We need a small folding trimaran float that carries a current profiler across a river on the end of a rope. The buyers are river authorities and hydrology services. They buy by tender, largely on price, and keep a float for ten years, so their own technicians should be able to change whatever wears or breaks with ordinary tools. Plan on 200 a year. I'd like it to cost us under €1,200 to make, without the profiler and the antenna.

Two people work it from a bridge or the bank, in flow up to 3 m/s. It has to run straight behind its rope and survive touching gravel. Each of the two tow points must take 150 N. Set up, it has to pass a 900 mm gate. For the van it folds without tools to at most 550 mm wide and 1,400 mm long. Ready to launch it weighs no more than 20 kg, and any one carrying handle must take 180 N. People will also grab an outer hull by its stern, so 100 N upward there mustn't bend anything.

The profiler is fixed: 165 mm diameter, 196 mm tall, 4.6 kg, with four M6 threads in its top on 104 x 44 mm and a connector 17 mm off centre. It looks straight down and must stay under water. It has a compass and a Bluetooth radio inside, so nothing magnetic close by and no shielding. It should come out by hand. Above it goes a satellite antenna with a clear view of the sky: 130 mm across, 0.56 kg, on the usual 5/8-11 survey thread. Profiler and battery together are a 7 kg payload. Supply is 12 V, 7 W for 10 hours, and the electrics should be good for IP67.

---

**What the crew and the river do to it**

The river is not the worst load; people are. A lift of 100 N at an outrigger's stern acts far behind any arm that joins it near the middle. One handle must take 180 N, which is 18.3 kg, so I aim for 18 kg and not the 20 kg allowed. The battery gets what the profiler leaves of the payload: 7 - 4.6 = 2.4 kg. It must give 7 W x 10 h = 70 Wh. A 12 V, 7 Ah gel battery holds 84 Wh and weighs 2.4 kg. A lithium pack would be lighter, but the mass budget doesn't need it and it costs more, so gel it is.

**Three hollow hulls from two moulds**

The profiler hangs in a well through the centre hull, open to the water. Hanging it off the bow or stern would upset the trim, and a sealed opening in the bottom would need a seal that technicians must look after. The well is moulded in one with deck and bottom, so there is nothing to seal. It is 170 mm across at its waist, which leaves the 165 mm instrument 2.5 mm all round, and it opens by 1.5 degrees both ways so that the mould comes out. The transducer's rim sits 4 mm above the flat bottom, so on level ground the float doesn't stand on it.

At 200 floats a year the price aim settles the process. Blow moulds cost too much for 600 hulls, and thermoformed halves need a welded seam round every hull and round the well. Rotomoulded HDPE gives closed hulls from cheap moulds. The walls are 4 mm in the centre hull and 4.5 mm in the outriggers. Both outriggers come from one mould. The process asks for draft, round edges and room for powder beside the well, and it scatters, so bolted joints get wide holes. Threads are blind brass inserts that the wall closes round.

**Folding below 550 mm**

The gate would let the outriggers' centres stand 384 mm out. I put them at 334 mm, which gives 800 mm overall and a shorter arm. The hinges are 113 mm out, so 100 N on an outrigger makes 100 x 0.221 = 22 N m there.

Folding upward loses. At 90 degrees the keels stand 113 + 179 = 292 mm out, 584 mm in all. They would have to go past upright, close beside the antenna, and would stand over 450 mm high. So the outriggers fold down, under the centre hull. At 66 degrees a pin locks them, 3 degrees before hull meets hull, and the float is about 475 mm wide across the arms' knobs.

Each arm is one bent tube. The stern lift twists its cross part with 100 x 0.722 = 72 N m. In a 22 x 5 mm tube that is 38 MPa of shear. The weakest place is the foremost screw hole on the outrigger: 100 N x 598 mm on the drilled section gives about 100 MPa, and about twice that at the hole's edge, against a yield of 240 MPa for 6061-T6. A 2 mm wall would see about 310 MPa there and yield. That foremost hole is the tight one, 5.3 mm for an M5 screw; the two behind it are 6.5 and 7 mm, for the moulding's scatter.

The arm turns in a milled fork on an 8 mm shoulder screw. A 6 mm ball-lock pin 25 mm further out holds it level: 22 N m / 0.025 m = 880 N, or 16 MPa in double shear. The same pin goes into a lug below for the folded position. The twist alone puts 72 / 0.0285 = 2.5 kN on each 6 mm cheek, 57 MPa in the pivot hole inside its countersink, if the pin takes none of it.

Screwed straight to the hull, such a fork would lever on two inserts 15 mm apart. A 10 mm aluminium frame round the well ties both forks together and spreads the load over four inserts, 188 mm apart fore and aft. It is laser cut, then milled at the bore's edge and where forks and bolts sit.

In plan, a flat brace closes the triangle. The tow point sits 132 mm outboard of the hinge, and the brace passes the hinge at 90 mm, so 150 N of tow puts 220 N along the brace. Its outer end has an open slot under a hand knob: two turns free it and it swings aft. Four disc springs at its root keep it where it is put. They and their circlip are bronze, since hard 301 stainless can be slightly magnetic and they lie 98 mm from the profiler's axis. Bronze has two thirds of steel's stiffness, so they press with 155 N where steel would give 230 N. The brace then turns at 0.5 N m; its own weight, with the float on its side, gives 0.1 N m.

**Fins that give way**

Fixed skegs would track well, but every gravel bar would lever on their roots. I hang a 5 mm aluminium fin behind each outrigger on a friction pivot. It trails, can be set down to 50 degrees, is kicked up by the bed, and stows forward in a groove in the deck. At 3 m/s and 5 degrees of yaw I reckon with 30 N, 245 mm behind the pivot: 7.4 N m sideways. Five disc springs press the 30 mm friction washers with about 900 N, and 900 x 0.015 = 13.5 N m is needed to open them.

**Instrument, antenna and wiring**

The profiler hangs from a 6 mm phenolic laminate plate. Aluminium would be stiffer but would cover the radio. The plate lies on four acetal posts and on the two steel ones that carry the braces. With two thumb screws slackened 2.5 turns it twists 25 degrees and lifts out. The antenna stands on a bridge over the profiler's plug, with an acetal base and a brass adapter. The bridge is milled from acetal, because folded aluminium would cover part of the radio. At 6 mm it is as stiff as 2 mm of aluminium: 2.8 GPa x 6³ = 605 against 70 GPa x 2³ = 560. Frame, forks, arms and braces are aluminium, and the screws are austenitic stainless, for the compass.

The battery goes in end first through a bought screw-in deck plate, 140 mm clear; its 94 x 65 mm end measures 114 mm corner to corner. It lies low in an aluminium tray on four bosses welded to the bottom, strapped down on foam. The load is 7 / 12 = 0.6 A, behind a 2 A fuse and a sealed switch. The leads of the battery and of the deck fittings end in keyed plugs under the hatch. One cable runs from a deck socket to the profiler and branches to the antenna. Its slack, which lets the profiler be lifted, lies over the hatch and must be moved aside.

Deck plate, handles, knobs, pins and connectors are bought. The handles' end caps must have slots 8.5 mm long for the moulding's scatter; that is a condition of the order.

**Putting it together**

Bosses and tray go in through the bare hatch opening, then the deck fittings, gasket and hatch ring, and then a leak test, before the battery. Frame, forks and posts are joined on the bench and bolted down as one. Each fin's friction is set on the bench. Outriggers come complete with arm and fin and need one pivot screw with its nut and one pin each. Then the braces go onto their posts and the knobs onto their studs. The instrument follows, and the wire ropes are swaged on last.

**Check against the brief**

- Gate, 900 mm: met, 800 mm.
- Folded, 550 x 1,400 mm without tools: met, about 475 x 1,220 mm with the fins stowed. The outriggers then hang over 120 mm below the keel, so the float must be lifted to fold it.
- Mass, 20 kg: about 18 kg by estimate, and some 0.4 kg more with its cables, to be weighed. That uses up all of the handle's 180 N.
- Payload, 7 kg: met, 4.6 + 2.4 kg.
- Handle, 180 N: to be tested on the bought handle and its inserts. A jerk can double the load and drop the float on someone's feet, so both must hold 2 x 180 = 360 N in that test; if they don't, a stronger handle or larger inserts are needed, and the latter change the mould. The model that follows has neither, and its release waits for this test.
- Tow, 150 N a side: 46 MPa at the brace's slot; the deck inserts are to be tested.
- Stern lift, 100 N: the arm holds with a margin of only 1.2. I estimate 170 MPa in the frame beside the post bolts. The twist also bends the hinge screw: 2.5 kN x 4.25 mm at the bush's end makes at least 210 MPa, if the pin takes none of it. Soft A4 (class 50) yields at 210 MPa, so the order must name class 70, with 450 MPa; it doesn't yet. To be tested.
- Straight running at 3 m/s and grounding: to be tested. By estimate a fin bracket yields at about 75 N sideways on the fin's tip. That stays open, though the bracket is a two-screw spare: it must become thicker, or the buyer must say whether a bent one still counts as surviving gravel.
- Profiler fit and removal by hand: met, 165 mm in a well of 170 mm, or 168 mm after 1% of scatter, held by two thumb screws. Its face should lie about 65 mm under water, from an estimated draught of 70 mm; to be tested, with the level trim that lets it look straight down.
- Compass and radio: to be tested. The braces' disc springs and circlips are bronze and the antenna bridge is acetal. Of metal, the antenna, its brass adapter and some screws still stand over the profiler.
- Antenna thread and sky view: met; nothing stands higher.
- 10 hours: 84 / 7 = 12 h at best, from a new, warm battery. An old or cold one may fall short of ten; to be tested. So each float is sold with a second battery on its own fused lead and plug, which the crew takes along charged and swaps in through the hatch: even at half their rating two give 84 Wh, for the price of one more and its lead. The model has only one so far, and the buyer has yet to say whether a change within the ten hours will do.
- IP67: to be tested, the hatch above all.
- Ordinary tools: met for fins and arms, for the electrics with crimping pliers, and for the braces with circlip pliers; missed for the wire ropes, whose sleeves need a swaging tool. So they are stocked as finished spares, the bridle with its eye bolts and tow ring, the leash with its eye and hook, which spanners and a hex key can change. A torn insert or battery boss takes a new hull, so hulls with their bosses welded in must be stocked too.
- Ten years: not shown. The HDPE's UV grade, the corrosion of bare aluminium beside stainless steel and the fatigue of the arm's foremost hole have to be worked out before release.
- €1,200: not costed; prices for 200 a year must be gathered and added up first. Rotomoulding, one outrigger mould, the gel battery, flat laser-cut parts and bought fittings serve it; the second battery and its lead, the milled bridge and the bronze springs count against it.

design.py (build123d, millimetres) builds the pieces and their assembly, and ends with product, the parts list, where each made piece names the folder of its shop programs. Its other words: bodies: what moves as one, the first standing still; joins: how the copies of a body hold; joints: a tree, each at 0 in the pose drawn; stops: copies that meet at the end of a range; cables: drawn only; order: each copy with the way it comes from, and how far; show: about six seconds of the product at work; carries: the load of its use; yearly: how many are made in a year; spec: the ratings, loads, sizes and flows of such a product; tools: tool points with their payload. Part 1 of 3:

FILE: design.py
"""Folding float for a river current profiler. x to starboard, y forward from the transoms, z up from the keels."""

import functools
import math

from build123d import *


# ---- Hulls: rotomoulded polyethylene
HULL_WALL, FLOAT_WALL = 4, 4.5  # of the centre hull, which is five walls wide beside its well, and of the outriggers
GATHER = 0.3  # away from the flats the wall is drawn so much thicker, for the powder that gathers in inside corners
DRAFT = 2  # of the sides, both ways from the sheer, where the mould parts
NOSE_R, RIM_R, EDGE_R = 4, 3, 2
OVERHANG = 12  # the lines run this far past the transom
TRANSOM_RAKE, TRANSOM_BEVEL, TRANSOM_R = 30, 35, 12
TRANSOM_KNUCKLE = 8  # the rake begins so far below the sheer
# Lines: y, half width, keel, sheer, crown, fullness of deck and of bottom (0.55 is an ellipse), slope of the deck's ridge, deadrise
CENTRE_LINES = [
    (0, 86, 60, 92, 121, 0.45, 0.7, 3, 3),
    (140, 95, 48, 92, 126, 0.5, 0.66, 3, 4),
    (290, 103, 22, 93, 131, 0.65, 0.72, 3, 4),
    (340, 105, 13, 93, 134, 0.75, 0.8, 3, 3),
    (400, 106, 2, 94, 151, 0.95, 0.94, 3, 1),
    (470, 107, -3, 95, 165, 1, 1, 3, 1),
    (570, 109, -3, 96, 176, 1.05, 1.08, 3, 1),
    (660, 110, -3, 96, 182, 1.12, 1.14, 3, 1),
    (760, 97, -3, 97, 172, 0.95, 1.05, 4, 1),
    (860, 84, 1, 100, 159, 0.7, 0.95, 10, 3),
    (960, 68, 14, 104, 149, 0.55, 0.85, 15, 7),
    (1060, 44, 59, 109, 139, 0.5, 0.55, 18, 18),
    (1140, 21, 88, 113, 129, 0.5, 0.52, 16, 16),
    (1200, 6, 108, 115, 121, 0.55, 0.55, 4, 4),
]
OUTRIGGER_LINES = [
    (0, 56, 54, 84, 120, 0.75, 0.7, 0, 4),
    (140, 62, 47, 84, 127, 0.72, 0.62, 0, 4),
    (300, 65, 32, 85, 135, 0.7, 0.62, 0, 4),
    (450, 66, 10, 86, 141, 0.68, 0.7, 0, 4),
    (600, 65, 0, 88, 143, 0.66, 0.8, 0, 4),
    (730, 60, 0, 91, 141, 0.6, 0.85, 0, 4),
    (860, 49, 14, 96, 135, 0.5, 0.75, 0, 8),
    (960, 33, 50, 101, 128, 0.46, 0.58, 0, 14),
    (1030, 18, 79, 105, 121, 0.5, 0.54, 0, 14),
    (1090, 6, 101, 108, 114, 0.55, 0.55, 0, 4),
]
# Blind brass inserts, moulded in. By thread: width across flats, waist, length, depth of thread
INSERTS = {6: (11, 8.5, 11, 9), 5: (11, 8.5, 11, 9)}
INSERT_COLLAR, INSERT_WAIST_L = 2.5, 3  # the melt closes into the waist and round the hexagon
BOSS_FLARE = 0.8  # where a boss grows out of a flat wall

# ---- Centre hull
DECK_Z, DECK_BREAK, DECK_SLOPE, SLOPE_END = 160, 574, 6, 338  # level round the well, falling aft under the hatch
WELL_Y, WELL_D, WELL_DRAFT, WELL_WAIST = 662, 170, 1.5, 96  # takes instruments to 168, and opens in the flat of the bottom
HATCH_Y, HATCH_CUT, HATCH_CUT_DEPTH = 460, 153, 16
STERN_STEP, SHELF_Z, SHELF_X, NOTCH_Z, NOTCH_W = 53, 100, 39, 105, 39
STERN_SCREW_X, STERN_SCREW_Y = 60, (19, 43)
HANDLE_X, HANDLE_Y, HANDLE_Z, HANDLE_LEAN, HANDLE_PITCH, HANDLE_CAP_T = 94, 520, 126, 4, 170, 6
HANDLE_STEP, HANDLE_SEAT_L = 9, 60  # the forward end stands on a shallow seat of its own, clear of the well
GRIP_L, GRIP_W, GRIP_T, GRIP_SAG, GRIP_RIBS, RIB_PITCH, RIB_W, RIB_H = 110, 28, 16, 5, 11, 9, 4, 0.8
CAP_L, CAP_W, WEBBING_W, WEBBING_T = 26, 25, 22, 2.5
CAP_SLOT_L = 8.5  # each end cap is slotted along the handle, under its screw's head, for the scatter of the moulding
FINGER_ROOM = 28  # behind the grip; the webbing is drawn with its slack pulled out
SCOOP_Y, SCOOP_BELOW, SCOOP_DRAFT, RECESS_DRAFT = (414, 580), 16, 42, 8

# ---- Outrigger
OUTRIGGER_X, OUTRIGGER_TRANSOM = 334, 6
PAD_Y, PAD_W, PAD_L, PAD_TOP, PAD_DRAFT = 571, 66, 194, 173, 14
GROOVE_END, GROOVE_W, GROOVE_Z = 438, 11, 96
POCKET_L, POCKET_W, POCKET_Z = 59, 72, 90
VENT_AT, VENT_HEAD_D, VENT_HEAD_T = (-21, 573), 13, 2.5
VENT_D, VENT_STEM, VENT_CHAMFER = 8, 6, 0.8

# ---- Folding frame
ARM_Y, ARM_D, ARM_BEND, ARM_END = 762, 22, 85, 473
ARM_WALL = 5  # 100 N at an outrigger's stern give 65 MPa in the tube and 200 MPa at the edge of the foremost screw's hole
ARM_TAIL = 16  # the tail lies on the frame when the arm is level, and the pin holes are then in line
HINGE_X, PIN_X, EYE_X = 113, 138, 245
PIVOT_D, PIN_D, PLAY = 8, 6, 0.1
PIVOT_BUSH_D, PIVOT_BUSH_L, BUSH_PRESS, PIN_LEAD_IN = 10, 20, 0.04, 9
PIVOT_SHOULDER, SHOULDER_THREAD, PIN_GRIP = 35, 11, 35  # of the ISO 7379 screws and the lock pins
ARM_SCREW_Y, KNOB_Y = (540, 589, 638), 494
ARM_HOLES = (7, 6.5, 5.3)  # for M5: the foremost, where the tube is bent most, locates; the others allow for 1% of scatter in the moulding
KNOB_D, KNOB_H, KNOB_HUB, KNOB_HUB_H = 24, 14, 18, 4
KNOB_CORE, KNOB_CORE_H = 9, 12  # its brass insert, across flats
KNOB_SCREW_L, KNOB_SCREW_SUNK = 40, 0.5  # a stud, locked for good in both walls of the tube: only the knob turns
FORK_W, FORK_SLOT, FORK_REACH, FORK_TOP = 34.5, 22.5, 51, 13  # from the hinge's axis
FORK_ROOT, FORK_SLOT_END, FORK_SLOT_R = -53, -22, 6.5
FORK_SCREW_X, FORK_THREAD, FORK_LEAD_IN = (-45, -30), 14, 0.5
FORK_LUG_R, FORK_FILLET = 8.5, 7  # a lug under each cheek takes the lock pin when the arm is folded
FRAME_T, FRAME_HALF, FRAME_BOW_R, FRAME_LUG_R = 10, 102, 138, 11  # under the instrument plate and the antenna
FORK_SEAT_DEPTH, FORK_SEAT_PLAY, FORK_SEAT_R = 2, 1.5, 4.5  # a milled seat on each front corner takes the fork and the arm's tail
FRAME_BORE, FRAME_LEAD_IN, FRAME_RAIL_X, FRAME_RAIL_Y = 173, 1.5, 114, (-14, 14, 70)  # the rails are widest at the posts
FRAME_SCREWS = ((72, -83), (48, 105))  # about the well's centre
FRAME_HOLE = 8.5  # wide, for the scatter of the moulding
POST_X = 98
POST_FOOT_D, POST_FOOT_H, POST_D, POST_CHAMFER = 22, 15, 10, 0.5  # a broad foot, and a short journal for the brace; the plate is clamped on top
POST_FLATS, POST_FLATS_Z, POST_FLATS_H, POST_THREAD, POST_DRILLED = 19, 5, 8, 10, 13  # a spanner tightens it from above on an M8 bolt, to 15 N m
POST_BOLT_L, POST_BOLT_FLATS, POST_BOLT_HEAD = 12, 13, 5.3  # ISO 4017
BOLT_SLOT_W, BOLT_SLOT_L, BOLT_SLOT_DEPTH = 13.2, 22, 5.5  # under the frame, it keeps the bolt's head from turning
CIRCLIP_T, CIRCLIP_GROOVE, CIRCLIP_SLOT, CIRCLIP_BACK, CIRCLIP_LUG, CIRCLIP_LUG_W, CIRCLIP_GAP, CIRCLIP_HOLE = 1, 9.6, 1.1, 1.8, 3.3, 3, 2.4, 1.5  # DIN 471 10 x 1
REST_X, REST_Y, REST_D, REST_THREAD, REST_CHAMFER = 77, 64, 16, 17, 1.5  # four posts more, on which the plate lies and turns
BRACE_W, BRACE_T, BRACE_EYE, BRACE_NOSE = 20, 5, 13.2, 2
BUSH_BODY_D, BUSH_PLAY, BUSH_CHAMFER, BRACE_WASHER_T, SHIM_T = 22, 0.3, 0.3, 2, 1  # flange and foot back the springs' rims all round
# The brace's springs, of bronze for the compass, press with 155 N, so that 0.5 N m keeps it where it is put. Their squeeze, and 1 more to solid, take the stack's 0.6 of scatter.
BRACE_SPRING, BRACE_SPRINGS, BRACE_SQUEEZE = (20, 10.2, 0.5, 1.15), 4, 1.6  # DIN 2093 C 20
FOLD_LOCK, FOLD = 66, 69  # where the pin locks the folded arm, and where the outrigger meets the centre hull

# ---- Fins
FIN_Y, FIN_Z, FIN_T, FIN_EDGE_R = -3, 108, 5, 2
FIN_L, FIN_W = 428, 52
FIN_ROOT_R, FIN_TAPER, FIN_NAPE_SLANT, FIN_BLEND_R = 17, 12.5, 20, 20  # the root backs the whole of the friction washers
FIN_HEEL_W, FIN_HEEL_R = 10, 3  # the down stop: a heel that lands flat on the transom's rake, while the neck above it clears the pocket's edge
FIN_DOWN, FIN_STOW = 50, 180  # no steeper, so that the bed or the bank folds it
FIN_JOURNAL, FIN_BUSH_D, FIN_BUSH_L, FRICTION_D, FRICTION_T = 10, 12, 4, 30, 2.5
FIN_CHEEK_T, FIN_CHEEK_CHAMFER, FIN_HEAD_D, FIN_HEAD_H = 4, 0.5, 13, 3  # the screw's flange is the blade's outer cheek
FIN_SQUARE, FIN_SQUARE_PILOT, FIN_TAKE_UP = 8, 8.3, 1.5  # a square keys the screw in the bracket, and slides there as the washers wear
FIN_SCREW_L, FIN_THREAD = 36, 14
# The nut sets the friction: one turn past snug, the springs press with 900 N. The blade then turns at 2 N m wet and 4 N m dry
# (its weight gives 0.6, the flow 0.8), and its washers stay shut against a side moment of 13 N m (yaw gives 7.4).
FIN_SPRING, FIN_SPRINGS, FIN_NUT_SET = (16, 8.2, 0.9, 1.25), 5, 1.25  # DIN 2093 A 16
BRACKET_T, BRACKET_FOOT_T, BRACKET_R, BRACKET_OUT, BRACKET_Y, BRACKET_EAR_R, BRACKET_LOW, BRACKET_CORNER = 8, 6, 3, 32.5, (12, 55), 15, 18, 2
BRACKET_SCREW_X, BRACKET_SCREW_Y = 24, (26, 49)

# ---- Instrument plate and antenna kit, about the well's centre
PLATE_Z, PLATE_W, PLATE_L, PLATE_T, PLATE_R = 200, 204, 176, 6, 10
TWIST, BAY_R = 25, 14  # the plate turns until its bays pass the thumb screws
STOP_R, STOP_HEAD_D = 96, 7  # two screw heads under the plate then meet the rest posts
THUMB_D, THUMB_H, THUMB_COLLAR, THUMB_COLLAR_H, THUMB_STUD = 22, 10, 14, 7, 20
THUMB_NECK, THUMB_HEX, THUMB_HEX_H = 2, 10, 4  # the head is moulded round a neck and a hexagon
LOCK_D, LOCK_DEPTH = THUMB_COLLAR + 0.6, 2  # the thumb screws' collars sit in recesses, so that the plate can't turn out
THUMB_FREE = 360 * (LOCK_DEPTH + 0.5)  # the turn that lifts a collar out of its recess
BAY_FLANK, BAY_RAMP, HOOK_KNEE = 35, 30, (2, 14)  # the angles at which the bay's sides leave it, and where the hook's side bends toward it
PROFILER_D, PROFILER_H, PROFILER_CAP, PROFILER_HEAD = 165, 196, 22, 28
PROFILER_SCREWS = [(x, y) for x in (52, -52) for y in (22, -22)]
SOCKET_Y, SOCKET_HOLE = -17, 24
GUARD_W, GUARD_Y, GUARD_H, GUARD_SLOT = 42, (-58, 12), 15, 23
GUARD_SCREWS = [(13, 4), (-13, 4)]
CLAMP_Y, CLAMP_L, CLAMP_W, CLAMP_H, CLAMP_PITCH, LEAD_D = -81, 36, 12, 11, 21, 8
LEASH_AT, LEASH_EYE_T, LEASH_EYE_L, LEASH_D = (-68, -62), 2, 20, 2
LEASH_LOOP_R, LEASH_LOOP_L, LEASH_FERRULE_L = 5, 28, 9  # the eye at its free end, which carries the snap hook
HOOK_L, HOOK_WIRE, HOOK_W, HOOK_EYE, HOOK_RIVET, HOOK_TIP = 50, 5, 25, 8, 8.5, 27.5  # DIN 5299 C 50 x 5, which opens 7 for the tow ring
BRIDLE_D, LOOP_R, LOOP_L, SLEEVE_L, SLEEVE_WEB = 3.5, 11, 48, 14, 0.2
BRIDGE_T, BRIDGE_R, BRIDGE_EDGE, BRIDGE_L, BRIDGE_W, BRIDGE_FOOT, BRIDGE_H, BRIDGE_CORNER = 6, 3, 1, 64, 80, 60, 41, 5  # of acetal, which doesn't shield the radio; the plug can be drawn under it
BASE_D, BASE_H, BASE_BORE, BASE_SCREW_X, BASE_SET_Z, BASE_CHAMFER = 60, 18, 20, 20, 9, 0.8
ADAPTER_FLANGE, ADAPTER_FLANGE_T, ADAPTER_STEM, ADAPTER_H, ADAPTER_SPIGOT_L = 56, 4, 26, 24, 16
SET_GROOVE, SET_GROOVE_W = 1, 6  # the set screw's tip lies in it, so that the antenna can't lift off
SURVEY_D, SURVEY_PITCH, SURVEY_L, SURVEY_RELIEF, SURVEY_CORE = 15.875, 25.4 / 11, 20, 4, 12.5  # 5/8-11 UNC, the survey pole thread
ANTENNA_D, DOME_D, ANTENNA_RIM, DOME_H, ANTENNA_PLUG_Y = 130, 117, 42, 27, 46

# ---- Hatch and deck fittings, on the sloping flat
RING_D, RING_TOP, RING_SPIGOT, RING_DEPTH, RING_SCREW_R = 182, 9, 152, 14, 84
LID_D, LID_SEAT, LID_T, LID_THREAD, LID_PITCH, LID_DEPTH = 150, 4.5, 5, 140, 4, 10
FINGER_R, FINGER_W, FINGER_CORNER, FINGER_ANGLE = 32, 20, 5, 70
RING_SCREW_L, RING_WASHER_T = 22, 1  # through holes, cut with the opening after moulding, so that shrinkage can't move them; nuts under the deck
GASKET_T, GASKET_SQUEEZE = 3, 1  # closed-cell foam, which takes up the moulding's waves
SEAL_T, SEAL_SQUEEZE = 1.5, 0.3  # the flat seals under the deck fittings
SWITCH_AT, LAMP_AT, BREATHER_AT, DECK_SOCKET_AT, DECK_PLUG_TURN = (-42, 100), (-61, 104), (-22, 102), (68, 82), 152
PLUG_BEND, PLUG_ARM = 17.5, 29
SWITCH_L, LAMP_L, DECK_SOCKET_L = 22, 16, 15  # under their heads
DECK_HOLES = [(SWITCH_AT, 12.2), (LAMP_AT, 8.2), (BREATHER_AT, 12.2), (DECK_SOCKET_AT, 16.2)]

# ---- Battery bay
BATTERY_L, BATTERY_W, BATTERY_H, BATTERY_Y = 151, 94, 65, 477  # 12 V 7 Ah on its side
TAB_Y, TAB_PITCH, TAB_X = 60, 44, 51
STUD_X, STUD_Y, STUD_D, STUD_H, STUD_THREAD = 30, 27, 26, 12, 9  # four bosses, spin welded to the bottom through the hatch, carry the tray
TRAY_T, TRAY_R, TRAY_H, TRAY_PLAY, TRAY_END_W, TRAY_EAR_Y, TRAY_CORNER = 2, 2, 22, 2, 70, (14, 40), 3
RAIL_H, RAIL_Y, PEG_HOLE, PEG_Z = 56, -66, 4.2, 44  # the port side's aft ear is tall, and carries the loom's sockets
TOWER_H, TOWER_W, TOWER_PEG_Z, TOWER_PEG_PITCH = 77, 14, 67, 10  # its forward end holds the battery's socket by two pegs, with the whole plug above the battery
FOAM_T, FOAM_NIP, SADDLE_L, SADDLE_Y, BUFFER_H = 8, 0.5, 36, 53, 14  # self-adhesive pads under the battery and at its ends
STRAP_W, STRAP_T = 25, 1.5
FUSE_X, FUSE_D, FUSE_L = 20, 13, 44  # on the battery's own lead, under the strap
LEAD_PLUG_D, BATTERY_PLUG_D = 6.5, 9  # the small plugs pass the deck's holes and the fittings' nuts
JACK_L, JACK_WALL, PLUG_L, PLUG_NOSE, PLUG_KEY = 22, 1.2, 18, 8, 0.8
BATTERY_PLUG_L, PLUG_RIBS, PLUG_RIB_PITCH, PLUG_RIB_R = 26, 5, 4, 0.8  # a ribbed grip for finger and thumb
WIRE_D, WIRE_PITCH = 1.6, 2.8
JACK_Y = (-21, -35, -47, -59)  # battery, switch, deck socket and lamp

M6, M6_CLEAR, M5, M5_CLEAR, M4, M4_CLEAR, M6_SINK, WASHER_T = 6, 6.6, 5, 5.5, 4, 4.5, 13.5, 1.6
M8, M8_DRILL, M6_DRILL, TAP_RUN_OUT, M4_SINK, M5_WASHER_T = 8, 6.8, 5, 4, 9, 1
SIDES = (1, -1)  # starboard, port
UP, DOWN = (Align.CENTER, Align.CENTER, Align.MIN), (Align.CENTER, Align.CENTER, Align.MAX)


def sin(angle):
    return math.sin(math.radians(angle))


def cos(angle):
    return math.cos(math.radians(angle))


def tan(angle):
    return math.tan(math.radians(angle))


# ---- Sizes and places that follow from those above
FRAME_TOP, PLATE_TOP = DECK_Z + FRAME_T, PLATE_Z + PLATE_T
ARM_LOW, FORK_SEAT = FRAME_TOP - FORK_SEAT_DEPTH, (HINGE_X + FORK_ROOT - FORK_SEAT_PLAY, ARM_Y - WELL_Y - FORK_W / 2 - FORK_SEAT_PLAY)  # the seat's inner corner, about the well's centre
ARM_Z, ARM_TOP, ARM_OUT, ARM_AFT = ARM_LOW + ARM_D / 2, ARM_LOW + ARM_D, OUTRIGGER_X - HINGE_X, ARM_END - ARM_Y
PIN_ARM, PIN_HOLE, PIVOT_HOLE, FORK_LOW = PIN_X - HINGE_X, PIN_D + PLAY, PIVOT_D + PLAY, -ARM_D / 2
PIN_DRAWN = PIN_GRIP + 4  # its point then stands in the aft cheek, clear of the arm
FOLDED_PIN = (PIN_ARM * cos(FOLD_LOCK), -PIN_ARM * sin(FOLD_LOCK))
FORK_HOLES = [((0, 0), PIVOT_HOLE), ((PIN_ARM, 0), PIN_HOLE), (FOLDED_PIN, PIN_HOLE)]
FORK_LUG_LOW = math.floor(FOLDED_PIN[1] - FORK_LUG_R)
POST_H, BRACE_SPRING_H = PLATE_Z - FRAME_TOP, BRACE_SPRING[3] - BRACE_SQUEEZE / BRACE_SPRINGS
BUSH_D, BUSH_BORE, BUSH_SLEEVE, BUSH_BODY = BRACE_EYE - PLAY, POST_D + PLAY, BRACE_T - BUSH_PLAY, ARM_TOP - FRAME_TOP - POST_FOOT_H - BRACE_SPRINGS * BRACE_SPRING_H
CIRCLIP_Z = ARM_TOP - FRAME_TOP + BRACE_T + BRACE_WASHER_T + SHIM_T  # above the frame
BRACE_L = math.hypot(OUTRIGGER_X - POST_X, WELL_Y - KNOB_Y)
BRACE_ANGLE = math.degrees(math.atan2(WELL_Y - KNOB_Y, OUTRIGGER_X - POST_X))
BRACE_SWING = round(90 - BRACE_ANGLE + math.degrees(math.atan2(POST_X - REST_X, REST_Y) - math.asin((BRACE_W + REST_D) / 2 / math.hypot(POST_X - REST_X, REST_Y))), 1)
FIN_BACK, BRACKET_X = FIN_Z - GROOVE_Z, FIN_T / 2 + FRICTION_T
FIN_HEEL_SLANT = FIN_DOWN - TRANSOM_RAKE
FIN_HEEL_OFF = (FIN_Z - OUTRIGGER_LINES[0][3] + TRANSOM_KNUCKLE) * sin(TRANSOM_RAKE) - (OUTRIGGER_TRANSOM - FIN_Y) * cos(TRANSOM_RAKE)  # from the pivot, square to the rake
FIN_SPRING_H = FIN_SPRING[3] - FIN_NUT_SET / FIN_SPRINGS
FIN_SQUARE_SPAN = (2 * BRACKET_X - FIN_TAKE_UP, 2 * BRACKET_X + BRACKET_T - FIN_TAKE_UP)  # from the screw's flange
REST_R = math.hypot(REST_X, REST_Y)
STOP_ANGLE = math.degrees(math.atan2(REST_Y, REST_X) - math.acos((REST_R ** 2 + STOP_R ** 2 - ((REST_D + STOP_HEAD_D) / 2) ** 2) / (2 * REST_R * STOP_R))) - TWIST
TWIST_STOPS = [(s * STOP_R * cos(STOP_ANGLE), s * STOP_R * sin(STOP_ANGLE)) for s in SIDES]
TRAY_Z = HULL_WALL + STUD_H
TRAY_X, TRAY_Y = BATTERY_W / 2 + TRAY_PLAY, BATTERY_L / 2 + FOAM_T - FOAM_NIP  # to the inside of its ears and ends
BATTERY_Z = TRAY_Z + TRAY_T + FOAM_T - FOAM_NIP
STUDS = [(s * STUD_X, end * STUD_Y) for s in SIDES for end in SIDES]
# The tray's flanges: where each leaves the floor, with x outward, and its width and height
TRAY_FLANGES = [(Pos(0, s * (TRAY_Y - TRAY_R)) * Rot(0, 0, s * 90), TRAY_END_W, TRAY_H) for s in SIDES]
TRAY_FLANGES += [(Pos(s * (TRAY_X - TRAY_R), (near + far) / 2) * Rot(0, 0, 90 - s * 90), abs(far - near), high)
                 for s, near, far, high in ((1, *TRAY_EAR_Y, TRAY_H), (-1, *TRAY_EAR_Y, TRAY_H), (1, -TRAY_EAR_Y[0], -TRAY_EAR_Y[1], TRAY_H), (-1, -TRAY_EAR_Y[0], RAIL_Y, RAIL_H))]
CLAMP_GROOVE = 0.9 * LEAD_D  # the clamp squeezes the lead by a tenth
BASE_Z = PLATE_TOP + BRIDGE_H
ANTENNA_Z = BASE_Z + BASE_H + ADAPTER_H
POSTS = [(s * POST_X, 0) for s in SIDES]
FRAME_SINKS = [(s * (HINGE_X + x), ARM_Y - WELL_Y) for s in SIDES for x in FORK_SCREW_X]
RESTS = [(s * REST_X, end * REST_Y) for end in (-1, 1) for s in SIDES]
CLAMP_SCREWS = [(s * CLAMP_PITCH / 2, CLAMP_Y) for s in SIDES]
PLATE_TAPS = [*GUARD_SCREWS, *CLAMP_SCREWS, LEASH_AT, *TWIST_STOPS]
RING_SCREWS = [(RING_SCREW_R * cos(a), RING_SCREW_R * sin(a)) for a in range(30, 360, 60)]

TO_BOW, TO_STERN, TO_STARBOARD, TO_PORT, OVER = Rot(-90, 0, 0), Rot(90, 0, 0), Rot(0, 90, 0), Rot(0, -90, 0), Rot(180, 0, 0)  # turn +z that way
HATCH = Location((0, HATCH_Y, DECK_Z - (DECK_BREAK - HATCH_Y) * tan(DECK_SLOPE)), (DECK_SLOPE, 0, 0))
HANDLES = [Plane((s * HANDLE_X, HANDLE_Y, HANDLE_Z), x_dir=(0, 1, 0), z_dir=(s * cos(HANDLE_LEAN), 0, sin(HANDLE_LEAN))).location for s in SIDES]
FRAME_SEATS = [Pos(s * x, WELL_Y + y, DECK_Z) for s in SIDES for x, y in FRAME_SCREWS]
STERN_SEATS = [Pos(s * STERN_SCREW_X, y, SHELF_Z) for s in SIDES for y in STERN_SCREW_Y]
HANDLE_ENDS = [(HANDLE_PITCH / 2, 0, HANDLE_STEP), (-HANDLE_PITCH / 2, 0, 0)]
HANDLE_SEATS = [handle * Pos(*end) for handle in HANDLES for end in HANDLE_ENDS]
CENTRE_SEATS = FRAME_SEATS + STERN_SEATS + HANDLE_SEATS
ARM_SEATS = [Pos(0, y, ARM_Z - ARM_D / 2) for y in ARM_SCREW_Y]
BRACKET_SEATS = [Pos(BRACKET_SCREW_X, y, POCKET_Z) for y in BRACKET_SCREW_Y]
CENTRE_INSERTS = [(seat, M6, BOSS_FLARE) for seat in CENTRE_SEATS]
OUTRIGGER_INSERTS = [(seat, M5, 0) for seat in ARM_SEATS] + [(seat, M6, 0) for seat in BRACKET_SEATS]
OUTRIGGERS = [Pos(s * OUTRIGGER_X, 0, 0) for s in SIDES]
HINGES = [Pos(s * HINGE_X, ARM_Y, ARM_Z) for s in SIDES]
FIN_PIVOTS = [place * Pos(0, FIN_Y, FIN_Z) for place in OUTRIGGERS]
PLATE = Pos(0, WELL_Y, PLATE_TOP)
BATTERY = Pos(0, BATTERY_Y, BATTERY_Z + BATTERY_H / 2)
TRAY = Pos(0, BATTERY_Y, TRAY_Z)
JACK_D, JACK_Z = (BATTERY_PLUG_D, *[LEAD_PLUG_D] * 3), (TOWER_PEG_Z, *[PEG_Z] * 3)
JACKS = [TRAY * Pos(-TRAY_X - TRAY_T - d / 2 - JACK_WALL, y, z + JACK_L / 2) for y, z, d in zip(JACK_Y, JACK_Z, JACK_D)]  # their mouths
TOWER_PEGS = [s * TOWER_PEG_PITCH / 2 for s in SIDES]
SWITCH_SEAT, LAMP_SEAT, BREATHER_SEAT, DECK_SOCKET = (HATCH * Pos(*at, SEAL_T - SEAL_SQUEEZE) for at in (SWITCH_AT, LAMP_AT, BREATHER_AT, DECK_SOCKET_AT))
DECK_PLUG = DECK_SOCKET * Pos(0, 0, 4) * Rot(0, 0, DECK_PLUG_TURN)
TOW_RING = Location((-128, 668, 112), (0, 70, 0))
EYE_Y = ARM_Y + ARM_D / 2 + 12
# Each eye of the bridle: the ring that it passes, how far off that ring's middle it lies, and the way that the rope leaves
LOOPS = [(Pos(EYE_X, EYE_Y, ARM_Z), 3.3, 174), (Pos(-EYE_X, EYE_Y, ARM_Z), 3.3, 90), (TOW_RING, 8.2, 112), (TOW_RING, 8.2, 68)]
SLEEVES = [ring * Rot(0, 0, turn) * Pos(off + LOOP_L, 0, 0) * TO_PORT for ring, off, turn in LOOPS]
LEASH_SLEEVE = Plane((-144, 478, 138), z_dir=(-20, -11, -6)).location
LEASH_HOOK = Location((-OUTRIGGER_X, 150, 6), (94, 0, 0))
LEASH_FERRULE = Pos(LEASH_HOOK.position) * Pos(0, LEASH_LOOP_L - LEASH_D, 0) * Rot(0, 0, 90) * TO_PORT
FUSE = BATTERY * Pos(FUSE_X, 0, (BATTERY_H + FUSE_D) / 2)


# ================================================================ hull lines
def station(lines, y):
    """The row at y, on fair curves that never overshoot the given rows."""
    rates = [[(v - u) / (b[0] - a[0]) for u, v in zip(a, b)] for a, b in zip(lines, lines[1:])]
    slopes = [rates[0], *([2 * p * q / (p + q) if p * q > 0 else 0 for p, q in zip(a, b)] for a, b in zip(rates, rates[1:])), rates[-1]]
    k = max(0, min(sum(row[0] <= y for row in lines) - 1, len(lines) - 2))
    step = lines[k + 1][0] - lines[k][0]
    t = (y - lines[k][0]) / step
    return [(1 + 2 * t) * (1 - t) ** 2 * a + t * (1 - t) ** 2 * step * p + t * t * (3 - 2 * t) * b + t * t * (t - 1) * step * q
            for a, b, p, q in zip(lines[k], lines[k + 1], slopes[k], slopes[k + 1])]


def poles(half, high, full, slope):
    """A quarter section, from the sheer to the centre line."""
    rise = (high - half * tan(slope)) / (1 - tan(slope) * tan(DRAFT))
    side, corner, middle = Vector(half, 0), Vector(half - rise * tan(DRAFT), rise), Vector(0, high)
    return [side, side + (corner - side) * full, middle + (corner - middle) * full, middle]


def quarter(lines, y, way, wall):
    """The starboard deck (way 1) or bottom (way -1) at y, one wall inside the skin."""
    def skin(at):
        _, half, keel, sheer, crown, deck_full, bottom_full, ridge, deadrise = station(lines, at)
        return (half, crown - sheer, deck_full, ridge, sheer) if way > 0 else (half, sheer - keel, bottom_full, deadrise, sheer)

    def bulge(half, high, full, slope, sheer):
        a, b, c, d = poles(half, high, full, slope)
        return ((a + b * 3 + c * 3 + d) / 8 + Vector(0, way * sheer)).dot(square)

    here, ahead = skin(y), skin(y + 1)
    half, high, full, slope, sheer = here
    if wall:
        square = Vector(high, half).normalized()
        half -= wall * math.hypot(1, ahead[0] - half)
        high -= wall * math.hypot(1 / cos(slope), ahead[1] - high + way * (ahead[4] - sheer))
        wanted = bulge(*here) - wall * math.hypot(1, bulge(*ahead) - bulge(*here))
        lean, fat = (bulge(half, high, f, slope, sheer) for f in (0, 1))
        full = min(max((wanted - lean) / (fat - lean), 0.3), 1.25)
    return [Vector(p.X, y, sheer + way * p.Y) for p in poles(half, high, full, slope)]


def section(lines, y, wall):
    deck, bottom = quarter(lines, y, 1, wall), quarter(lines, y, -1, wall)
    return Wire([Edge.make_bezier(*deck), Edge.make_line(deck[-1], bottom[-1]), Edge.make_bezier(*bottom[::-1])])


def on_skin(edges):
    """Those edges of a half hull that lie neither in its middle plane nor in its raw aft end."""
    return [edge for edge in edges if edge.position_at(0.5).X > 0.01 and edge.position_at(0.5).Y > 1 - OVERHANG]


def half_hull(lines, wall, count):
    """The starboard half before its transom and recesses: the skin (wall 0) or the room inside it."""
    length = OVERHANG + lines[-1][0] - wall
    with BuildPart() as hull:
        add(Solid.make_loft([section(lines, length * k / count - OVERHANG, wall) for k in range(count + 1)]))
        if not wall:
            fillet(on_skin(hull.faces().sort_by(Axis.Y)[-1].edges()), NOSE_R)
    return hull.part


def astern(lines, wall):
    """All that lies behind the transom, which is raked below the sheer and bevelled above it."""
    low, high = lines[0][3] - TRANSOM_KNUCKLE + wall * tan(TRANSOM_RAKE / 2), lines[0][3] + 12 - wall * tan(TRANSOM_BEVEL / 2)
    with BuildPart() as part:
        with BuildSketch(Plane.YZ) as profile:
            Polygon((-30, 0), (wall + low * tan(TRANSOM_RAKE), 0), (wall, low), (wall, high), (wall + 50 * tan(TRANSOM_BEVEL), high + 50), (-30, high + 50), align=None)
            fillet(profile.vertices().group_by(Axis.X)[1], TRANSOM_R - wall)
        extrude(amount=120, both=True)
    return part.part


def recessed(hull, cutter, radius):
    """The hull less the cutter, with the new rim rounded."""
    cut = (hull - cutter).solid()
    rim = on_skin(new_edges(hull, cutter, combined=cut)) if radius else []
    return cut.fillet(radius, rim) if rim else cut


def block(width, length, height, draft, radius, grow):
    """A drafted block with round edges, its floor on z = 0, grown all round."""
    spread = grow * (1 / cos(draft) - tan(draft))
    with BuildPart() as part:
        with BuildSketch(Plane.XY.offset(-grow)):
            RectangleRounded(width + 2 * spread, length + 2 * spread, 1.5 * radius + spread)
        extrude(amount=height + grow, taper=-draft)
        fillet(part.faces().sort_by(Axis.Z)[0].edges(), radius + grow)
    return part.part


def insert_body(d, proud=0):
    """The outside of an insert, with its face on z = 0; proud, it includes the mould's spot on which that face is bolted."""
    flats, waist, length, _ = INSERTS[d]
    with BuildPart() as body:
        with BuildSketch(Plane.XY.offset(proud)):
            RegularPolygon(flats / 2, 6, major_radius=False)
        extrude(amount=-length - proud)
        with BuildSketch(Plane.XY.offset(-INSERT_COLLAR)):
            Circle(flats)
            Circle(waist / 2, mode=Mode.SUBTRACT)
        extrude(amount=-INSERT_WAIST_L, mode=Mode.SUBTRACT)
    return body.part


def boss(d, flare, wall):
    """What the wall forms round an insert."""
    flats, _, length, _ = INSERTS[d]
    with BuildPart() as one:
        with BuildSketch(Plane.XY.offset(2)) as around:
            RegularPolygon(flats / 2 + wall, 6, major_radius=False)
            fillet(around.vertices(), wall + GATHER)
        extrude(amount=-length - 2 - wall)
        fillet(one.faces().sort_by(Axis.Z)[0].edges(), wall)
        if flare:
            extrude(around.sketch.moved(Pos(0, 0, -2 - wall - flare)), amount=flare + 1, taper=-45)
    return one.part


@functools.cache
def centre_body(wall):
    """The centre hull as a solid: its skin (wall 0) or the room inside."""
    rim, edge, flat = (0, 0, HULL_WALL) if wall else (RIM_R, EDGE_R, 0)
    with BuildPart() as flats:  # the deck is level for the mount frame and falls aft for the hatch; the bottom is flat under battery and profiler
        with BuildSketch(Plane.YZ):
            deck = DECK_Z - flat
            Polygon((SLOPE_END, deck - (DECK_BREAK - SLOPE_END) * tan(DECK_SLOPE)), (DECK_BREAK, deck), (900, deck), (900, 200), (SLOPE_END, 200), align=None)
            Polygon((SLOPE_END, -20), (900, -20), (900, flat), (SLOPE_END, flat), align=None)
        extrude(amount=120, both=True)
    with BuildPart() as well:  # open to the water, drafted both ways from its waist
        with BuildSketch(Plane.YZ):
            waist = WELL_D / 2 + wall
            mouth = waist + 110 * tan(WELL_DRAFT)
            Polygon((0, -110), (mouth, -110), (waist, 0), (mouth, 110), (0, 110), align=None)
        revolve(axis=Axis.Z)
    scoop = HANDLES[0] * Pos(sum(SCOOP_Y) / 2 - HANDLE_Y, 40 - SCOOP_BELOW, 0) * block(SCOOP_Y[1] - SCOOP_Y[0], 80, 25, SCOOP_DRAFT, 5, wall)
    seat = HANDLE_SEATS[0] * Pos(-10, 24, 0) * block(HANDLE_SEAT_L, 80, 25, SCOOP_DRAFT, 5, wall)
    shelf, notch = (block(width, 2 * STERN_STEP, 40, RECESS_DRAFT, RIM_R, wall) for width in (80, NOTCH_W))
    half = half_hull(CENTRE_LINES, wall, 30)
    for cutter, radius in ((Pos(0, 0, NOTCH_Z) * notch, rim), (Pos(SHELF_X + 40, 0, SHELF_Z) * shelf, rim), (seat, rim), (scoop, rim),
                           (astern(CENTRE_LINES, wall), edge), (flats.part, 0), (Pos(0, WELL_Y, WELL_WAIST) * well.part, rim)):
        half = recessed(half, cutter, radius)
    with BuildPart() as hull:
        add(half)
        mirror(about=Plane.YZ)
    return hull.part


@functools.cache
def outrigger_body(wall):
    """The outrigger as a solid: its skin (wall 0) or the room inside."""
    rim, edge = (0, 0) if wall else (RIM_R, EDGE_R)
    groove = Pos(0, (GROOVE_END + 30) / 2, GROOVE_Z) * block(GROOVE_W, GROOVE_END - 30, 60, RECESS_DRAFT, RIM_R, wall)  # takes the stowed fin
    pocket = Pos(0, 0, POCKET_Z) * block(POCKET_W, 2 * POCKET_L, 50, RECESS_DRAFT, RIM_R, wall)
    pad = Location((0, PAD_Y, PAD_TOP), (0, 180, 0)) * block(PAD_W, PAD_L, 60, PAD_DRAFT, 6, -wall)
    half = half_hull(OUTRIGGER_LINES, wall, 33)
    for cutter, radius in ((groove, rim), (pocket, edge), (Pos(0, OUTRIGGER_TRANSOM, 0) * astern(OUTRIGGER_LINES, wall), edge)):
        half = recessed(half, cutter, radius)
    with BuildPart() as outrigger:
        add(half)
        add(pad.split(Plane.YZ))
        fillet(on_skin(outrigger.edges(Select.NEW)), RIM_R + wall)
        with Locations((0, PAD_Y, ARM_Z)):  # the arm's seat
            Cylinder(ARM_D / 2 + wall, PAD_L + 40, rotation=(90, 0, 0), mode=Mode.SUBTRACT)
        mirror(about=Plane.YZ)
    return outrigger.part


@functools.cache
def moulding(body, wall, *inserts):
    """A hull as it leaves the mould: an even wall, which also closes round each insert."""
    skin = body(0).cut(*[seat * insert_body(d, 2) for seat, d, _ in inserts])
    room = body(wall + GATHER).cut(*[seat * boss(d, flare, wall) for seat, d, flare in inserts])
    return skin - room


# ================================================================ made pieces
def make_centre_hull():
    shell = moulding(centre_body, HULL_WALL, *CENTRE_INSERTS)
    with BuildPart() as hull:
        add(shell)
        with Locations(HATCH * Pos(0, 0, 1)):
            Cylinder(HATCH_CUT / 2, HATCH_CUT_DEPTH + 1, align=DOWN, mode=Mode.SUBTRACT)
        with BuildSketch(Plane(HATCH).offset(1)):
            for at, d in DECK_HOLES:
                with Locations(at):
                    Circle(d / 2)
            with Locations(*RING_SCREWS):
                Circle(M4_CLEAR / 2)
        extrude(amount=-HULL_WALL - 2, mode=Mode.SUBTRACT)
    return hull.part


def make_outrigger():
    shell = moulding(outrigger_body, FLOAT_WALL, *OUTRIGGER_INSERTS)
    with BuildPart() as hull:
        add(shell)
        with Locations((*VENT_AT, PAD_TOP)):
            Hole(VENT_D / 2, FLOAT_WALL + GATHER + 1)
    return hull.part


def make_vent_plug():
    with BuildPart() as plug:
        Cylinder(VENT_HEAD_D / 2, VENT_HEAD_T, align=UP)
        Cylinder(VENT_D / 2, VENT_STEM, align=DOWN)
        chamfer([plug.edges().sort_by(Axis.Z)[k] for k in (0, -1)], VENT_CHAMFER)
    return plug.part


def make_mount_frame():
    """A horseshoe round the well that ties the two forks together and carries the posts."""
    front, (lug_x, lug_y) = ARM_Y - WELL_Y + FORK_W / 2, FRAME_SCREWS[0]
    with BuildPart() as frame:
        with BuildSketch() as outline:
            half = [(lug_x - FRAME_LUG_R, lug_y - FRAME_LUG_R), (lug_x + FRAME_LUG_R, lug_y - FRAME_LUG_R), *zip((FRAME_RAIL_X, FRAME_RAIL_X, FRAME_HALF), FRAME_RAIL_Y), (FRAME_HALF, front)]
            Polygon(*half, *[(-x, y) for x, y in half[::-1]], align=None)
            with BuildSketch(mode=Mode.ADD):
                Circle(FRAME_BOW_R)
                split(bisect_by=Plane.XZ.offset(-front + 1), keep=Keep.BOTTOM)
            Circle(FRAME_BORE / 2, mode=Mode.SUBTRACT)
            Rectangle(2 * (lug_x - FRAME_LUG_R), FRAME_BORE, align=(Align.CENTER, Align.MAX), mode=Mode.SUBTRACT)
            fillet([v for v in outline.vertices() if 1 < abs(v.Y) < front - 1], FRAME_LUG_R - 1)
            fillet([v for v in outline.vertices() if v.Y > front - 1], 3)
            with Locations(*[(s * x, y) for s in SIDES for x, y in FRAME_SCREWS]):
                Circle(FRAME_HOLE / 2, mode=Mode.SUBTRACT)
        extrude(amount=FRAME_T)
        with Locations((0, 0, FRAME_T)):  # leads the profiler into the well
            Cone(FRAME_BORE / 2 - 1, FRAME_BORE / 2 + FRAME_LEAD_IN, FRAME_LEAD_IN + 1, align=DOWN, mode=Mode.SUBTRACT)
        with BuildSketch(Plane.XY.offset(FRAME_T)):
            with Locations(FORK_SEAT):
                RectangleRounded(FRAME_HALF, FRAME_HALF, FORK_SEAT_R, align=(Align.MIN, Align.MIN))
            mirror(about=Plane.YZ)
        extrude(amount=-FORK_SEAT_DEPTH, mode=Mode.SUBTRACT)
        with Locations(*[Pos(x, y, 0) * OVER for x, y in FRAME_SINKS + RESTS]):
            CounterSinkHole(M6_CLEAR / 2, M6_SINK / 2, FRAME_T, 90)
        with BuildSketch(), Locations(*POSTS):
            SlotOverall(BOLT_SLOT_L, BOLT_SLOT_W, rotation=90)
        extrude(amount=BOLT_SLOT_DEPTH, mode=Mode.SUBTRACT)
        with Locations(*POSTS):
            Hole((M8 + PLAY) / 2)
    return frame.part


def fork_profile():
    """The fork from the side: x outboard from the hinge's axis, y up."""
    with BuildSketch() as profile:
        Polygon((FORK_ROOT, FORK_LOW), (FORK_REACH, FORK_LOW), (FORK_REACH, FORK_TOP), (FORK_ROOT, FORK_TOP), align=None)
        with Locations(FOLDED_PIN):
            Circle(FORK_LUG_R)
            Rectangle(2 * FORK_LUG_R, -FOLDED_PIN[1], align=(Align.CENTER, Align.MIN))
        fillet([v for v in profile.vertices() if abs(v.Y - FORK_LOW) < 0.01 and FORK_ROOT + 1 < v.X < FORK_REACH - 1], FORK_FILLET)
        fillet(profile.vertices().group_by(Axis.X)[-1], 8)
        fillet(profile.vertices().group_by(Axis.X)[0], 1)
    return profile.sketch


def make_root_fork():
    profile = fork_profile()
    with BuildPart() as fork:
        with BuildSketch(Plane.XZ):
            add(profile)
        extrude(amount=FORK_W / 2, both=True)
        for (x, z), d in FORK_HOLES:
            with Locations(Pos(x, FORK_W / 2, z) * TO_BOW, Pos(x, -FORK_W / 2, z) * TO_STERN):
                CounterSinkHole(d / 2, d / 2 + FORK_LEAD_IN, FORK_W, 90)
        with BuildSketch(), Locations((FORK_SLOT_END, 0)):
            RectangleRounded(100, FORK_SLOT, FORK_SLOT_R, align=(Align.MIN, Align.CENTER))
        extrude(amount=1 - FORK_LUG_LOW, both=True, mode=Mode.SUBTRACT)
        with Locations(*[Pos(x, 0, FORK_LOW) * OVER for x in FORK_SCREW_X]):
            Hole(M6 / 2, FORK_THREAD)
            Hole(M6_DRILL / 2, FORK_THREAD + TAP_RUN_OUT)
    return fork.part


def make_starboard_arm():
    with BuildPart() as arm:
        with BuildLine() as path:
            FilletPolyline((-ARM_TAIL, 0), (ARM_OUT, 0), (ARM_OUT, ARM_AFT), radius=ARM_BEND)
        with BuildSketch(Plane.YZ.offset(-ARM_TAIL)):
            Circle(ARM_D / 2)
            Circle(ARM_D / 2 - ARM_WALL, mode=Mode.SUBTRACT)
        sweep(path=path.line)
        for x, d in ((0, PIVOT_BUSH_D), (EYE_X - HINGE_X, M6_CLEAR)):
            with Locations((x, 0, 0)):
                Cylinder(d / 2, 2 * ARM_D, rotation=(90, 0, 0), mode=Mode.SUBTRACT)
        with Locations(Pos(PIN_ARM, -ARM_D / 2, 0) * TO_STERN):  # the countersink draws the arm onto the pin's point
            CounterSinkHole(PIN_HOLE / 2, PIN_LEAD_IN / 2, ARM_D + 1, 90)
        for y, d in (*zip(ARM_SCREW_Y, ARM_HOLES), (KNOB_Y, M6)):  # the stud's hole is tapped through both walls
            with Locations((ARM_OUT, y - ARM_Y, 0)):
                Cylinder(d / 2, 2 * ARM_D, mode=Mode.SUBTRACT)
    return arm.part


def make_port_arm():
    starboard = make_starboard_arm()
    with BuildPart() as arm:
        add(starboard)
        mirror(about=Plane.YZ, mode=Mode.REPLACE)
    return arm.part


def make_post():
    """The brace's pivot. It is the nut of a bolt that is captive in the frame; the thumb screw clamps the plate onto its top"""
    with BuildPart() as post:
        Cylinder(POST_FOOT_D / 2, POST_FOOT_H, align=UP)
        Cylinder(POST_D / 2, POST_H, align=UP)
        chamfer(post.edges().sort_by(Axis.Z)[0], POST_CHAMFER)
        chamfer(post.edges().sort_by(Axis.Z)[-1], BUSH_CHAMFER)
        with BuildSketch(Plane.XY.offset(CIRCLIP_Z + CIRCLIP_T)):
            Circle(POST_D)
            Circle(CIRCLIP_GROOVE / 2, mode=Mode.SUBTRACT)
        extrude(amount=-CIRCLIP_SLOT, mode=Mode.SUBTRACT)
        with BuildSketch(Plane.XY.offset(POST_FLATS_Z)):
            Circle(POST_FOOT_D)
            Rectangle(2 * POST_FOOT_D, POST_FLATS, mode=Mode.SUBTRACT)
        extrude(amount=POST_FLATS_H, mode=Mode.SUBTRACT)
        Hole(M6 / 2)
        with Locations(OVER):
            Hole(M8 / 2, POST_THREAD)
            Hole(M8_DRILL / 2, POST_DRILLED)
    return post.part


def make_rest_post():
    with BuildPart() as post:
        Cylinder(REST_D / 2, POST_H, align=UP)
        chamfer(post.edges().sort_by(Axis.Z)[0], POST_CHAMFER)
        chamfer(post.edges().sort_by(Axis.Z)[-1], REST_CHAMFER)
        with Locations(OVER):
            Hole(M6 / 2, REST_THREAD)
            Hole(M6_DRILL / 2, REST_THREAD + TAP_RUN_OUT)
    return post.part


def make_brace_bush():
    """The brace turns on its sleeve; disc springs on the post's foot press it and the brace up against the circlip"""
    with BuildPart() as bush:
        Cylinder(BUSH_D / 2, BUSH_SLEEVE, align=UP)
        Cylinder(BUSH_BODY_D / 2, BUSH_BODY, align=DOWN)
        chamfer([bush.edges().sort_by(Axis.Z)[k] for k in (0, -1)], BUSH_CHAMFER)
        Hole(BUSH_BORE / 2)
    return bush.part


def make_brace():
    with BuildPart() as brace:
        with BuildSketch() as outline:
            with Locations(((BRACE_L + BRACE_NOSE) / 2, 0)):
                SlotCenterToCenter(BRACE_L + BRACE_NOSE, BRACE_W)
            with Locations((BRACE_L, BRACE_W / 2)):  # open forward, so that the knob need only be slackened
                SlotCenterToCenter(BRACE_W, M6_CLEAR, rotation=90, mode=Mode.SUBTRACT)
            fillet([v for v in outline.vertices() if v.Y > 5 and abs(abs(v.X - BRACE_L) - M6_CLEAR / 2) < 0.01], 1.5)
            Circle(BRACE_EYE / 2, mode=Mode.SUBTRACT)
        extrude(amount=BRACE_T / 2, both=True)
    return brace.part

def fin_outline():
    """x aft from the pivot, y up. The straight top edge lies on the groove's floor when the fin is stowed."""
    r, drop = FIN_W / 2, FIN_BACK - FIN_W / 2
    over, under = (FIN_ROOT_R * sin(FIN_NAPE_SLANT), FIN_ROOT_R * cos(FIN_NAPE_SLANT)), (0, -FIN_ROOT_R)
    nape, belly = (FIN_ROOT_R / cos(FIN_NAPE_SLANT) - FIN_BACK) / tan(FIN_NAPE_SLANT), (r - drop - FIN_ROOT_R / cos(FIN_TAPER)) / tan(FIN_TAPER)
    neck, heel = ((FIN_HEEL_OFF / cos(FIN_HEEL_SLANT) - y * tan(FIN_HEEL_SLANT), y) for y in (-FIN_ROOT_R, drop - r))
    back = heel[0] + FIN_HEEL_W
    rise = (belly - back) * tan(FIN_TAPER) / (1 + tan(FIN_TAPER))  # the heel's back runs into the taper at 45 degrees
    arch = (back + rise, drop - r + rise)
    with BuildSketch() as outline:
        with BuildLine():
            FilletPolyline(over, (nape, FIN_BACK), (FIN_L - r, FIN_BACK), radius=FIN_BLEND_R)
            ThreePointArc((FIN_L - r, FIN_BACK), (FIN_L, drop), (FIN_L - r, drop - r))
            FilletPolyline((FIN_L - r, drop - r), (belly, drop - r), arch, (back, drop - r), heel, neck, under, radius=(FIN_BLEND_R, FIN_BLEND_R, FIN_HEEL_R, FIN_HEEL_R, 2 * FIN_HEEL_R))
            ThreePointArc(under, (-FIN_ROOT_R, 0), over)
        make_face()
    return outline.sketch


def make_fin():
    outline = fin_outline()
    with BuildPart() as fin:
        extrude(outline, amount=FIN_T / 2, both=True)
        fillet(fin.edges().filter_by(Plane.XY), FIN_EDGE_R)
        Hole(FIN_BUSH_D / 2)
    return fin.part


def fin_screw_profile():
    """(radius, z) from the tip to the head's top; z = 0 is the flange's bearing face."""
    shank, journal, cheek, head, top, edge = M8 / 2, FIN_JOURNAL / 2, FRICTION_D / 2, FIN_HEAD_D / 2, FIN_CHEEK_T + FIN_HEAD_H, FIN_CHEEK_CHAMFER
    end = -FIN_SQUARE_SPAN[1]
    return [(shank - 1, -FIN_SCREW_L), (shank, 1 - FIN_SCREW_L), (shank, end), (journal - edge, end), (journal, end + edge), (journal, 0), (cheek, 0),
            (cheek, FIN_CHEEK_T - edge), (cheek - edge, FIN_CHEEK_T), (head, FIN_CHEEK_T), (head, top - edge), (head - edge, top)]


def make_fin_screw():
    """The fin's pivot and outer cheek in one. It can't turn, so the blade slips only on its two nylon washers, and never works on springs or nut."""
    with BuildPart() as pivot:
        with BuildSketch(Plane.XZ):
            Polygon((0, -FIN_SCREW_L), *fin_screw_profile(), (0, FIN_CHEEK_T + FIN_HEAD_H), align=None)
        revolve(axis=Axis.Z)
        with BuildSketch(Plane.XY.offset(-FIN_SQUARE_SPAN[0])):
            Circle(FIN_JOURNAL)
            Rectangle(FIN_SQUARE, FIN_SQUARE, mode=Mode.SUBTRACT)
        extrude(amount=-BRACKET_T, mode=Mode.SUBTRACT)
    return pivot.part


def bracket_ear():
    """The bracket's upright: x forward, y up from the pocket's floor."""
    front, top = BRACKET_Y[1], FIN_Z - POCKET_Z + BRACKET_EAR_R
    with BuildSketch() as ear:
        Polygon((front, 0), (front, BRACKET_LOW), (BRACKET_SCREW_Y[0], top), (FIN_Y - BRACKET_EAR_R, top), (FIN_Y - BRACKET_EAR_R, 0), align=None)
        fillet(ear.vertices().group_by(Axis.X)[0], BRACKET_EAR_R)
        fillet([v for v in ear.vertices() if v.X > BRACKET_Y[0] and v.Y > BRACKET_LOW - 1], BRACKET_T)
    return ear.sketch


def make_fin_bracket():
    ear = bracket_ear()
    with BuildPart() as bracket:
        with BuildSketch(Plane.YZ.offset(BRACKET_X)):
            add(ear)
        extrude(amount=BRACKET_T)
        with BuildSketch(Plane.YZ.offset(BRACKET_X + BRACKET_T)) as foot:
            with Locations((BRACKET_Y[0], 0)):
                Rectangle(BRACKET_Y[1] - BRACKET_Y[0], BRACKET_FOOT_T, align=(Align.MIN, Align.MIN))
            fillet(foot.vertices().group_by(Axis.X)[0].sort_by(Axis.Y)[-1], BRACKET_CORNER)
        extrude(amount=BRACKET_OUT - BRACKET_X - BRACKET_T)
        root = bracket.edges().filter_by_position(Axis.X, BRACKET_X + BRACKET_T - PLAY, BRACKET_X + BRACKET_T + PLAY)
        fillet([e for e in root if BRACKET_Y[0] - PLAY < e.center().Y < BRACKET_Y[1] - PLAY and PLAY < e.center().Z < BRACKET_FOOT_T + PLAY], BRACKET_R)
        with Locations(*[(BRACKET_SCREW_X, y, BRACKET_FOOT_T) for y in BRACKET_SCREW_Y]):
            Hole(M6_CLEAR / 2)
        with BuildSketch(Plane.YZ.offset(BRACKET_X)), Locations((FIN_Y, FIN_Z - POCKET_Z)):  # broached for the screw's square
            Rectangle(FIN_SQUARE + PLAY, FIN_SQUARE + PLAY)
            Circle(FIN_SQUARE_PILOT / 2)
        extrude(amount=BRACKET_T, mode=Mode.SUBTRACT)
    return bracket.part


def make_instrument_plate():
    hook, bay = M6_CLEAR / 2, (POST_X * cos(TWIST), -POST_X * sin(TWIST))
    with BuildSketch() as notch:  # a bayonet: the bay passes the thumb screw's head, the hook goes under it
        with Locations((POST_X, 0)):
            Circle(hook)
        with Locations(bay):
            Circle(BAY_R)
        ramp = (bay[0] - BAY_R * cos(BAY_RAMP), bay[1] + BAY_R * sin(BAY_RAMP))
        flank = (bay[0] - BAY_R * sin(BAY_FLANK), bay[1] - BAY_R * cos(BAY_FLANK))
        mouth = (flank[0] + 40 * cos(BAY_FLANK), flank[1] - 40 * sin(BAY_FLANK))
        Polygon((POST_X, hook), (POST_X - hook, 0), (POST_X - hook - HOOK_KNEE[0], -HOOK_KNEE[1]), ramp, flank, mouth, (mouth[0], hook), align=None)
    with BuildPart() as plate:
        with BuildSketch() as outline:
            RectangleRounded(PLATE_W, PLATE_L, PLATE_R)
            with PolarLocations(0, 2):
                add(notch.sketch, mode=Mode.SUBTRACT)
            fillet([v for v in outline.vertices() if abs(v.X) > PLATE_W / 2 - 0.01 and abs(v.Y) < PLATE_L / 2 - PLATE_R - 1], 3)
        extrude(amount=-PLATE_T)
        for places, d in ((PROFILER_SCREWS, M6_CLEAR), (PLATE_TAPS, M4), ([(0, SOCKET_Y)], SOCKET_HOLE)):
            with Locations(*places):
                Hole(d / 2)
        with PolarLocations(POST_X, 2):
            Hole(LOCK_D / 2, LOCK_DEPTH)
    return plate.part


def guard_outline():
    with BuildSketch() as outline:
        with Locations((0, GUARD_Y[0])):
            RectangleRounded(GUARD_W, GUARD_Y[1] - GUARD_Y[0], 3, align=(Align.CENTER, Align.MIN))
        with Locations((0, SOCKET_Y - 40)):
            SlotCenterToCenter(80, GUARD_SLOT, rotation=90, mode=Mode.SUBTRACT)
        fillet([v for v in outline.vertices().group_by(Axis.Y)[0] if abs(v.X) < GUARD_SLOT / 2 + 0.01], 3)
    return outline.sketch


def make_plug_guard():
    outline = guard_outline()
    with BuildPart() as guard:
        extrude(outline, amount=GUARD_H)
        with Locations(*GUARD_SCREWS):
            Hole(M4_CLEAR / 2)
    return guard.part


def make_cable_clamp():
    with BuildPart() as clamp:
        with BuildSketch():
            RectangleRounded(CLAMP_L, CLAMP_W, 4)
            with GridLocations(CLAMP_PITCH, 1, 2, 1):
                Circle(M4_CLEAR / 2, mode=Mode.SUBTRACT)
        extrude(amount=CLAMP_H)
        with BuildSketch(Plane.XZ):
            SlotOverall(2 * CLAMP_GROOVE, LEAD_D, rotation=90)
        extrude(amount=CLAMP_W, both=True, mode=Mode.SUBTRACT)
    return clamp.part


def make_antenna_bridge():
    t, leg = BRIDGE_T, BRIDGE_W / 2
    with BuildPart() as bridge:
        with BuildSketch(Plane.XZ) as hat:
            half = [(leg - t, BRIDGE_H - t), (leg - t, 0), (BRIDGE_FOOT, 0), (BRIDGE_FOOT, t), (leg, t), (leg, BRIDGE_H)]
            Polygon(*half, *[(-x, z) for x, z in half[::-1]], align=None)
            for corners, radius in (((half[0], half[4]), BRIDGE_R), ((half[1], half[5]), BRIDGE_EDGE)):
                fillet([v for v in hat.vertices() if (round(abs(v.X), 3), round(v.Y, 3)) in corners], radius)
        extrude(amount=BRIDGE_L / 2, both=True)
        fillet([e for e in bridge.edges().filter_by(Axis.Z) if abs(e.center().X) > BRIDGE_FOOT - 0.01], BRIDGE_CORNER)
        with Locations(*PROFILER_SCREWS):
            Hole(M6_CLEAR / 2)
        with Locations(*[(s * BASE_SCREW_X, 0, BRIDGE_H) for s in SIDES]):
            Hole(M5_CLEAR / 2)
    return bridge.part


def make_antenna_base():
    with BuildPart() as base:
        Cylinder(BASE_D / 2, BASE_H, align=UP)
        Hole(BASE_BORE / 2)
        chamfer(base.edges().filter_by(GeomType.CIRCLE), BASE_CHAMFER)
        with Locations(*[(s * BASE_SCREW_X, 0, 0) for s in SIDES]):
            Hole(M5 / 2)
        with Locations(Pos(0, 0, BASE_SET_Z) * TO_STERN):
            Cylinder(M5 / 2, BASE_D, align=UP, mode=Mode.SUBTRACT)
    return base.part


def adapter_profile():
    """(radius, z) from the spigot's end to the stud's tip; z = 0 is the flange's seat."""
    spigot, stud, core, tip = (BASE_BORE - PLAY) / 2, SURVEY_D / 2, SURVEY_CORE / 2, ADAPTER_H + SURVEY_L
    return [(spigot - 0.8, -ADAPTER_SPIGOT_L), (spigot, 0.8 - ADAPTER_SPIGOT_L), (spigot, 0), (ADAPTER_FLANGE / 2, 0), (ADAPTER_FLANGE / 2, ADAPTER_FLANGE_T - 0.5),
            (ADAPTER_FLANGE / 2 - 0.5, ADAPTER_FLANGE_T), (ADAPTER_STEM / 2, ADAPTER_FLANGE_T), (ADAPTER_STEM / 2, ADAPTER_H), (core, ADAPTER_H),
            (core, ADAPTER_H + SURVEY_RELIEF), (stud, ADAPTER_H + SURVEY_RELIEF), (stud, tip - 1.5), (stud - 1.5, tip)]


def make_antenna_adapter():
    spigot = (BASE_BORE - PLAY) / 2
    with BuildPart() as adapter:
        with BuildSketch(Plane.XZ):
            Polygon((0, -ADAPTER_SPIGOT_L), *adapter_profile(), (0, ADAPTER_H + SURVEY_L), align=None)
            with Locations((spigot, BASE_SET_Z - BASE_H)):
                Rectangle(2 * SET_GROOVE, SET_GROOVE_W, mode=Mode.SUBTRACT)
        revolve(axis=Axis.Z)
    return adapter.part


def make_hatch_gasket():
    with BuildPart() as gasket:
        with BuildSketch():
            Circle(RING_D / 2 - 1)
            Circle(HATCH_CUT / 2, mode=Mode.SUBTRACT)
            with Locations(*RING_SCREWS):
                Circle(M4_CLEAR / 2, mode=Mode.SUBTRACT)
        extrude(amount=GASKET_T)
    return gasket.part


def tray_floor():
    """The battery tray's floor, as far as its bends."""
    with BuildSketch() as floor:
        RectangleRounded(2 * (TRAY_X - TRAY_R), 2 * (TRAY_Y - TRAY_R), TRAY_CORNER)
        with Locations(*STUDS):  # wide, for the scatter of the welded bosses
            Circle(M6_CLEAR / 2, mode=Mode.SUBTRACT)
    return floor.sketch
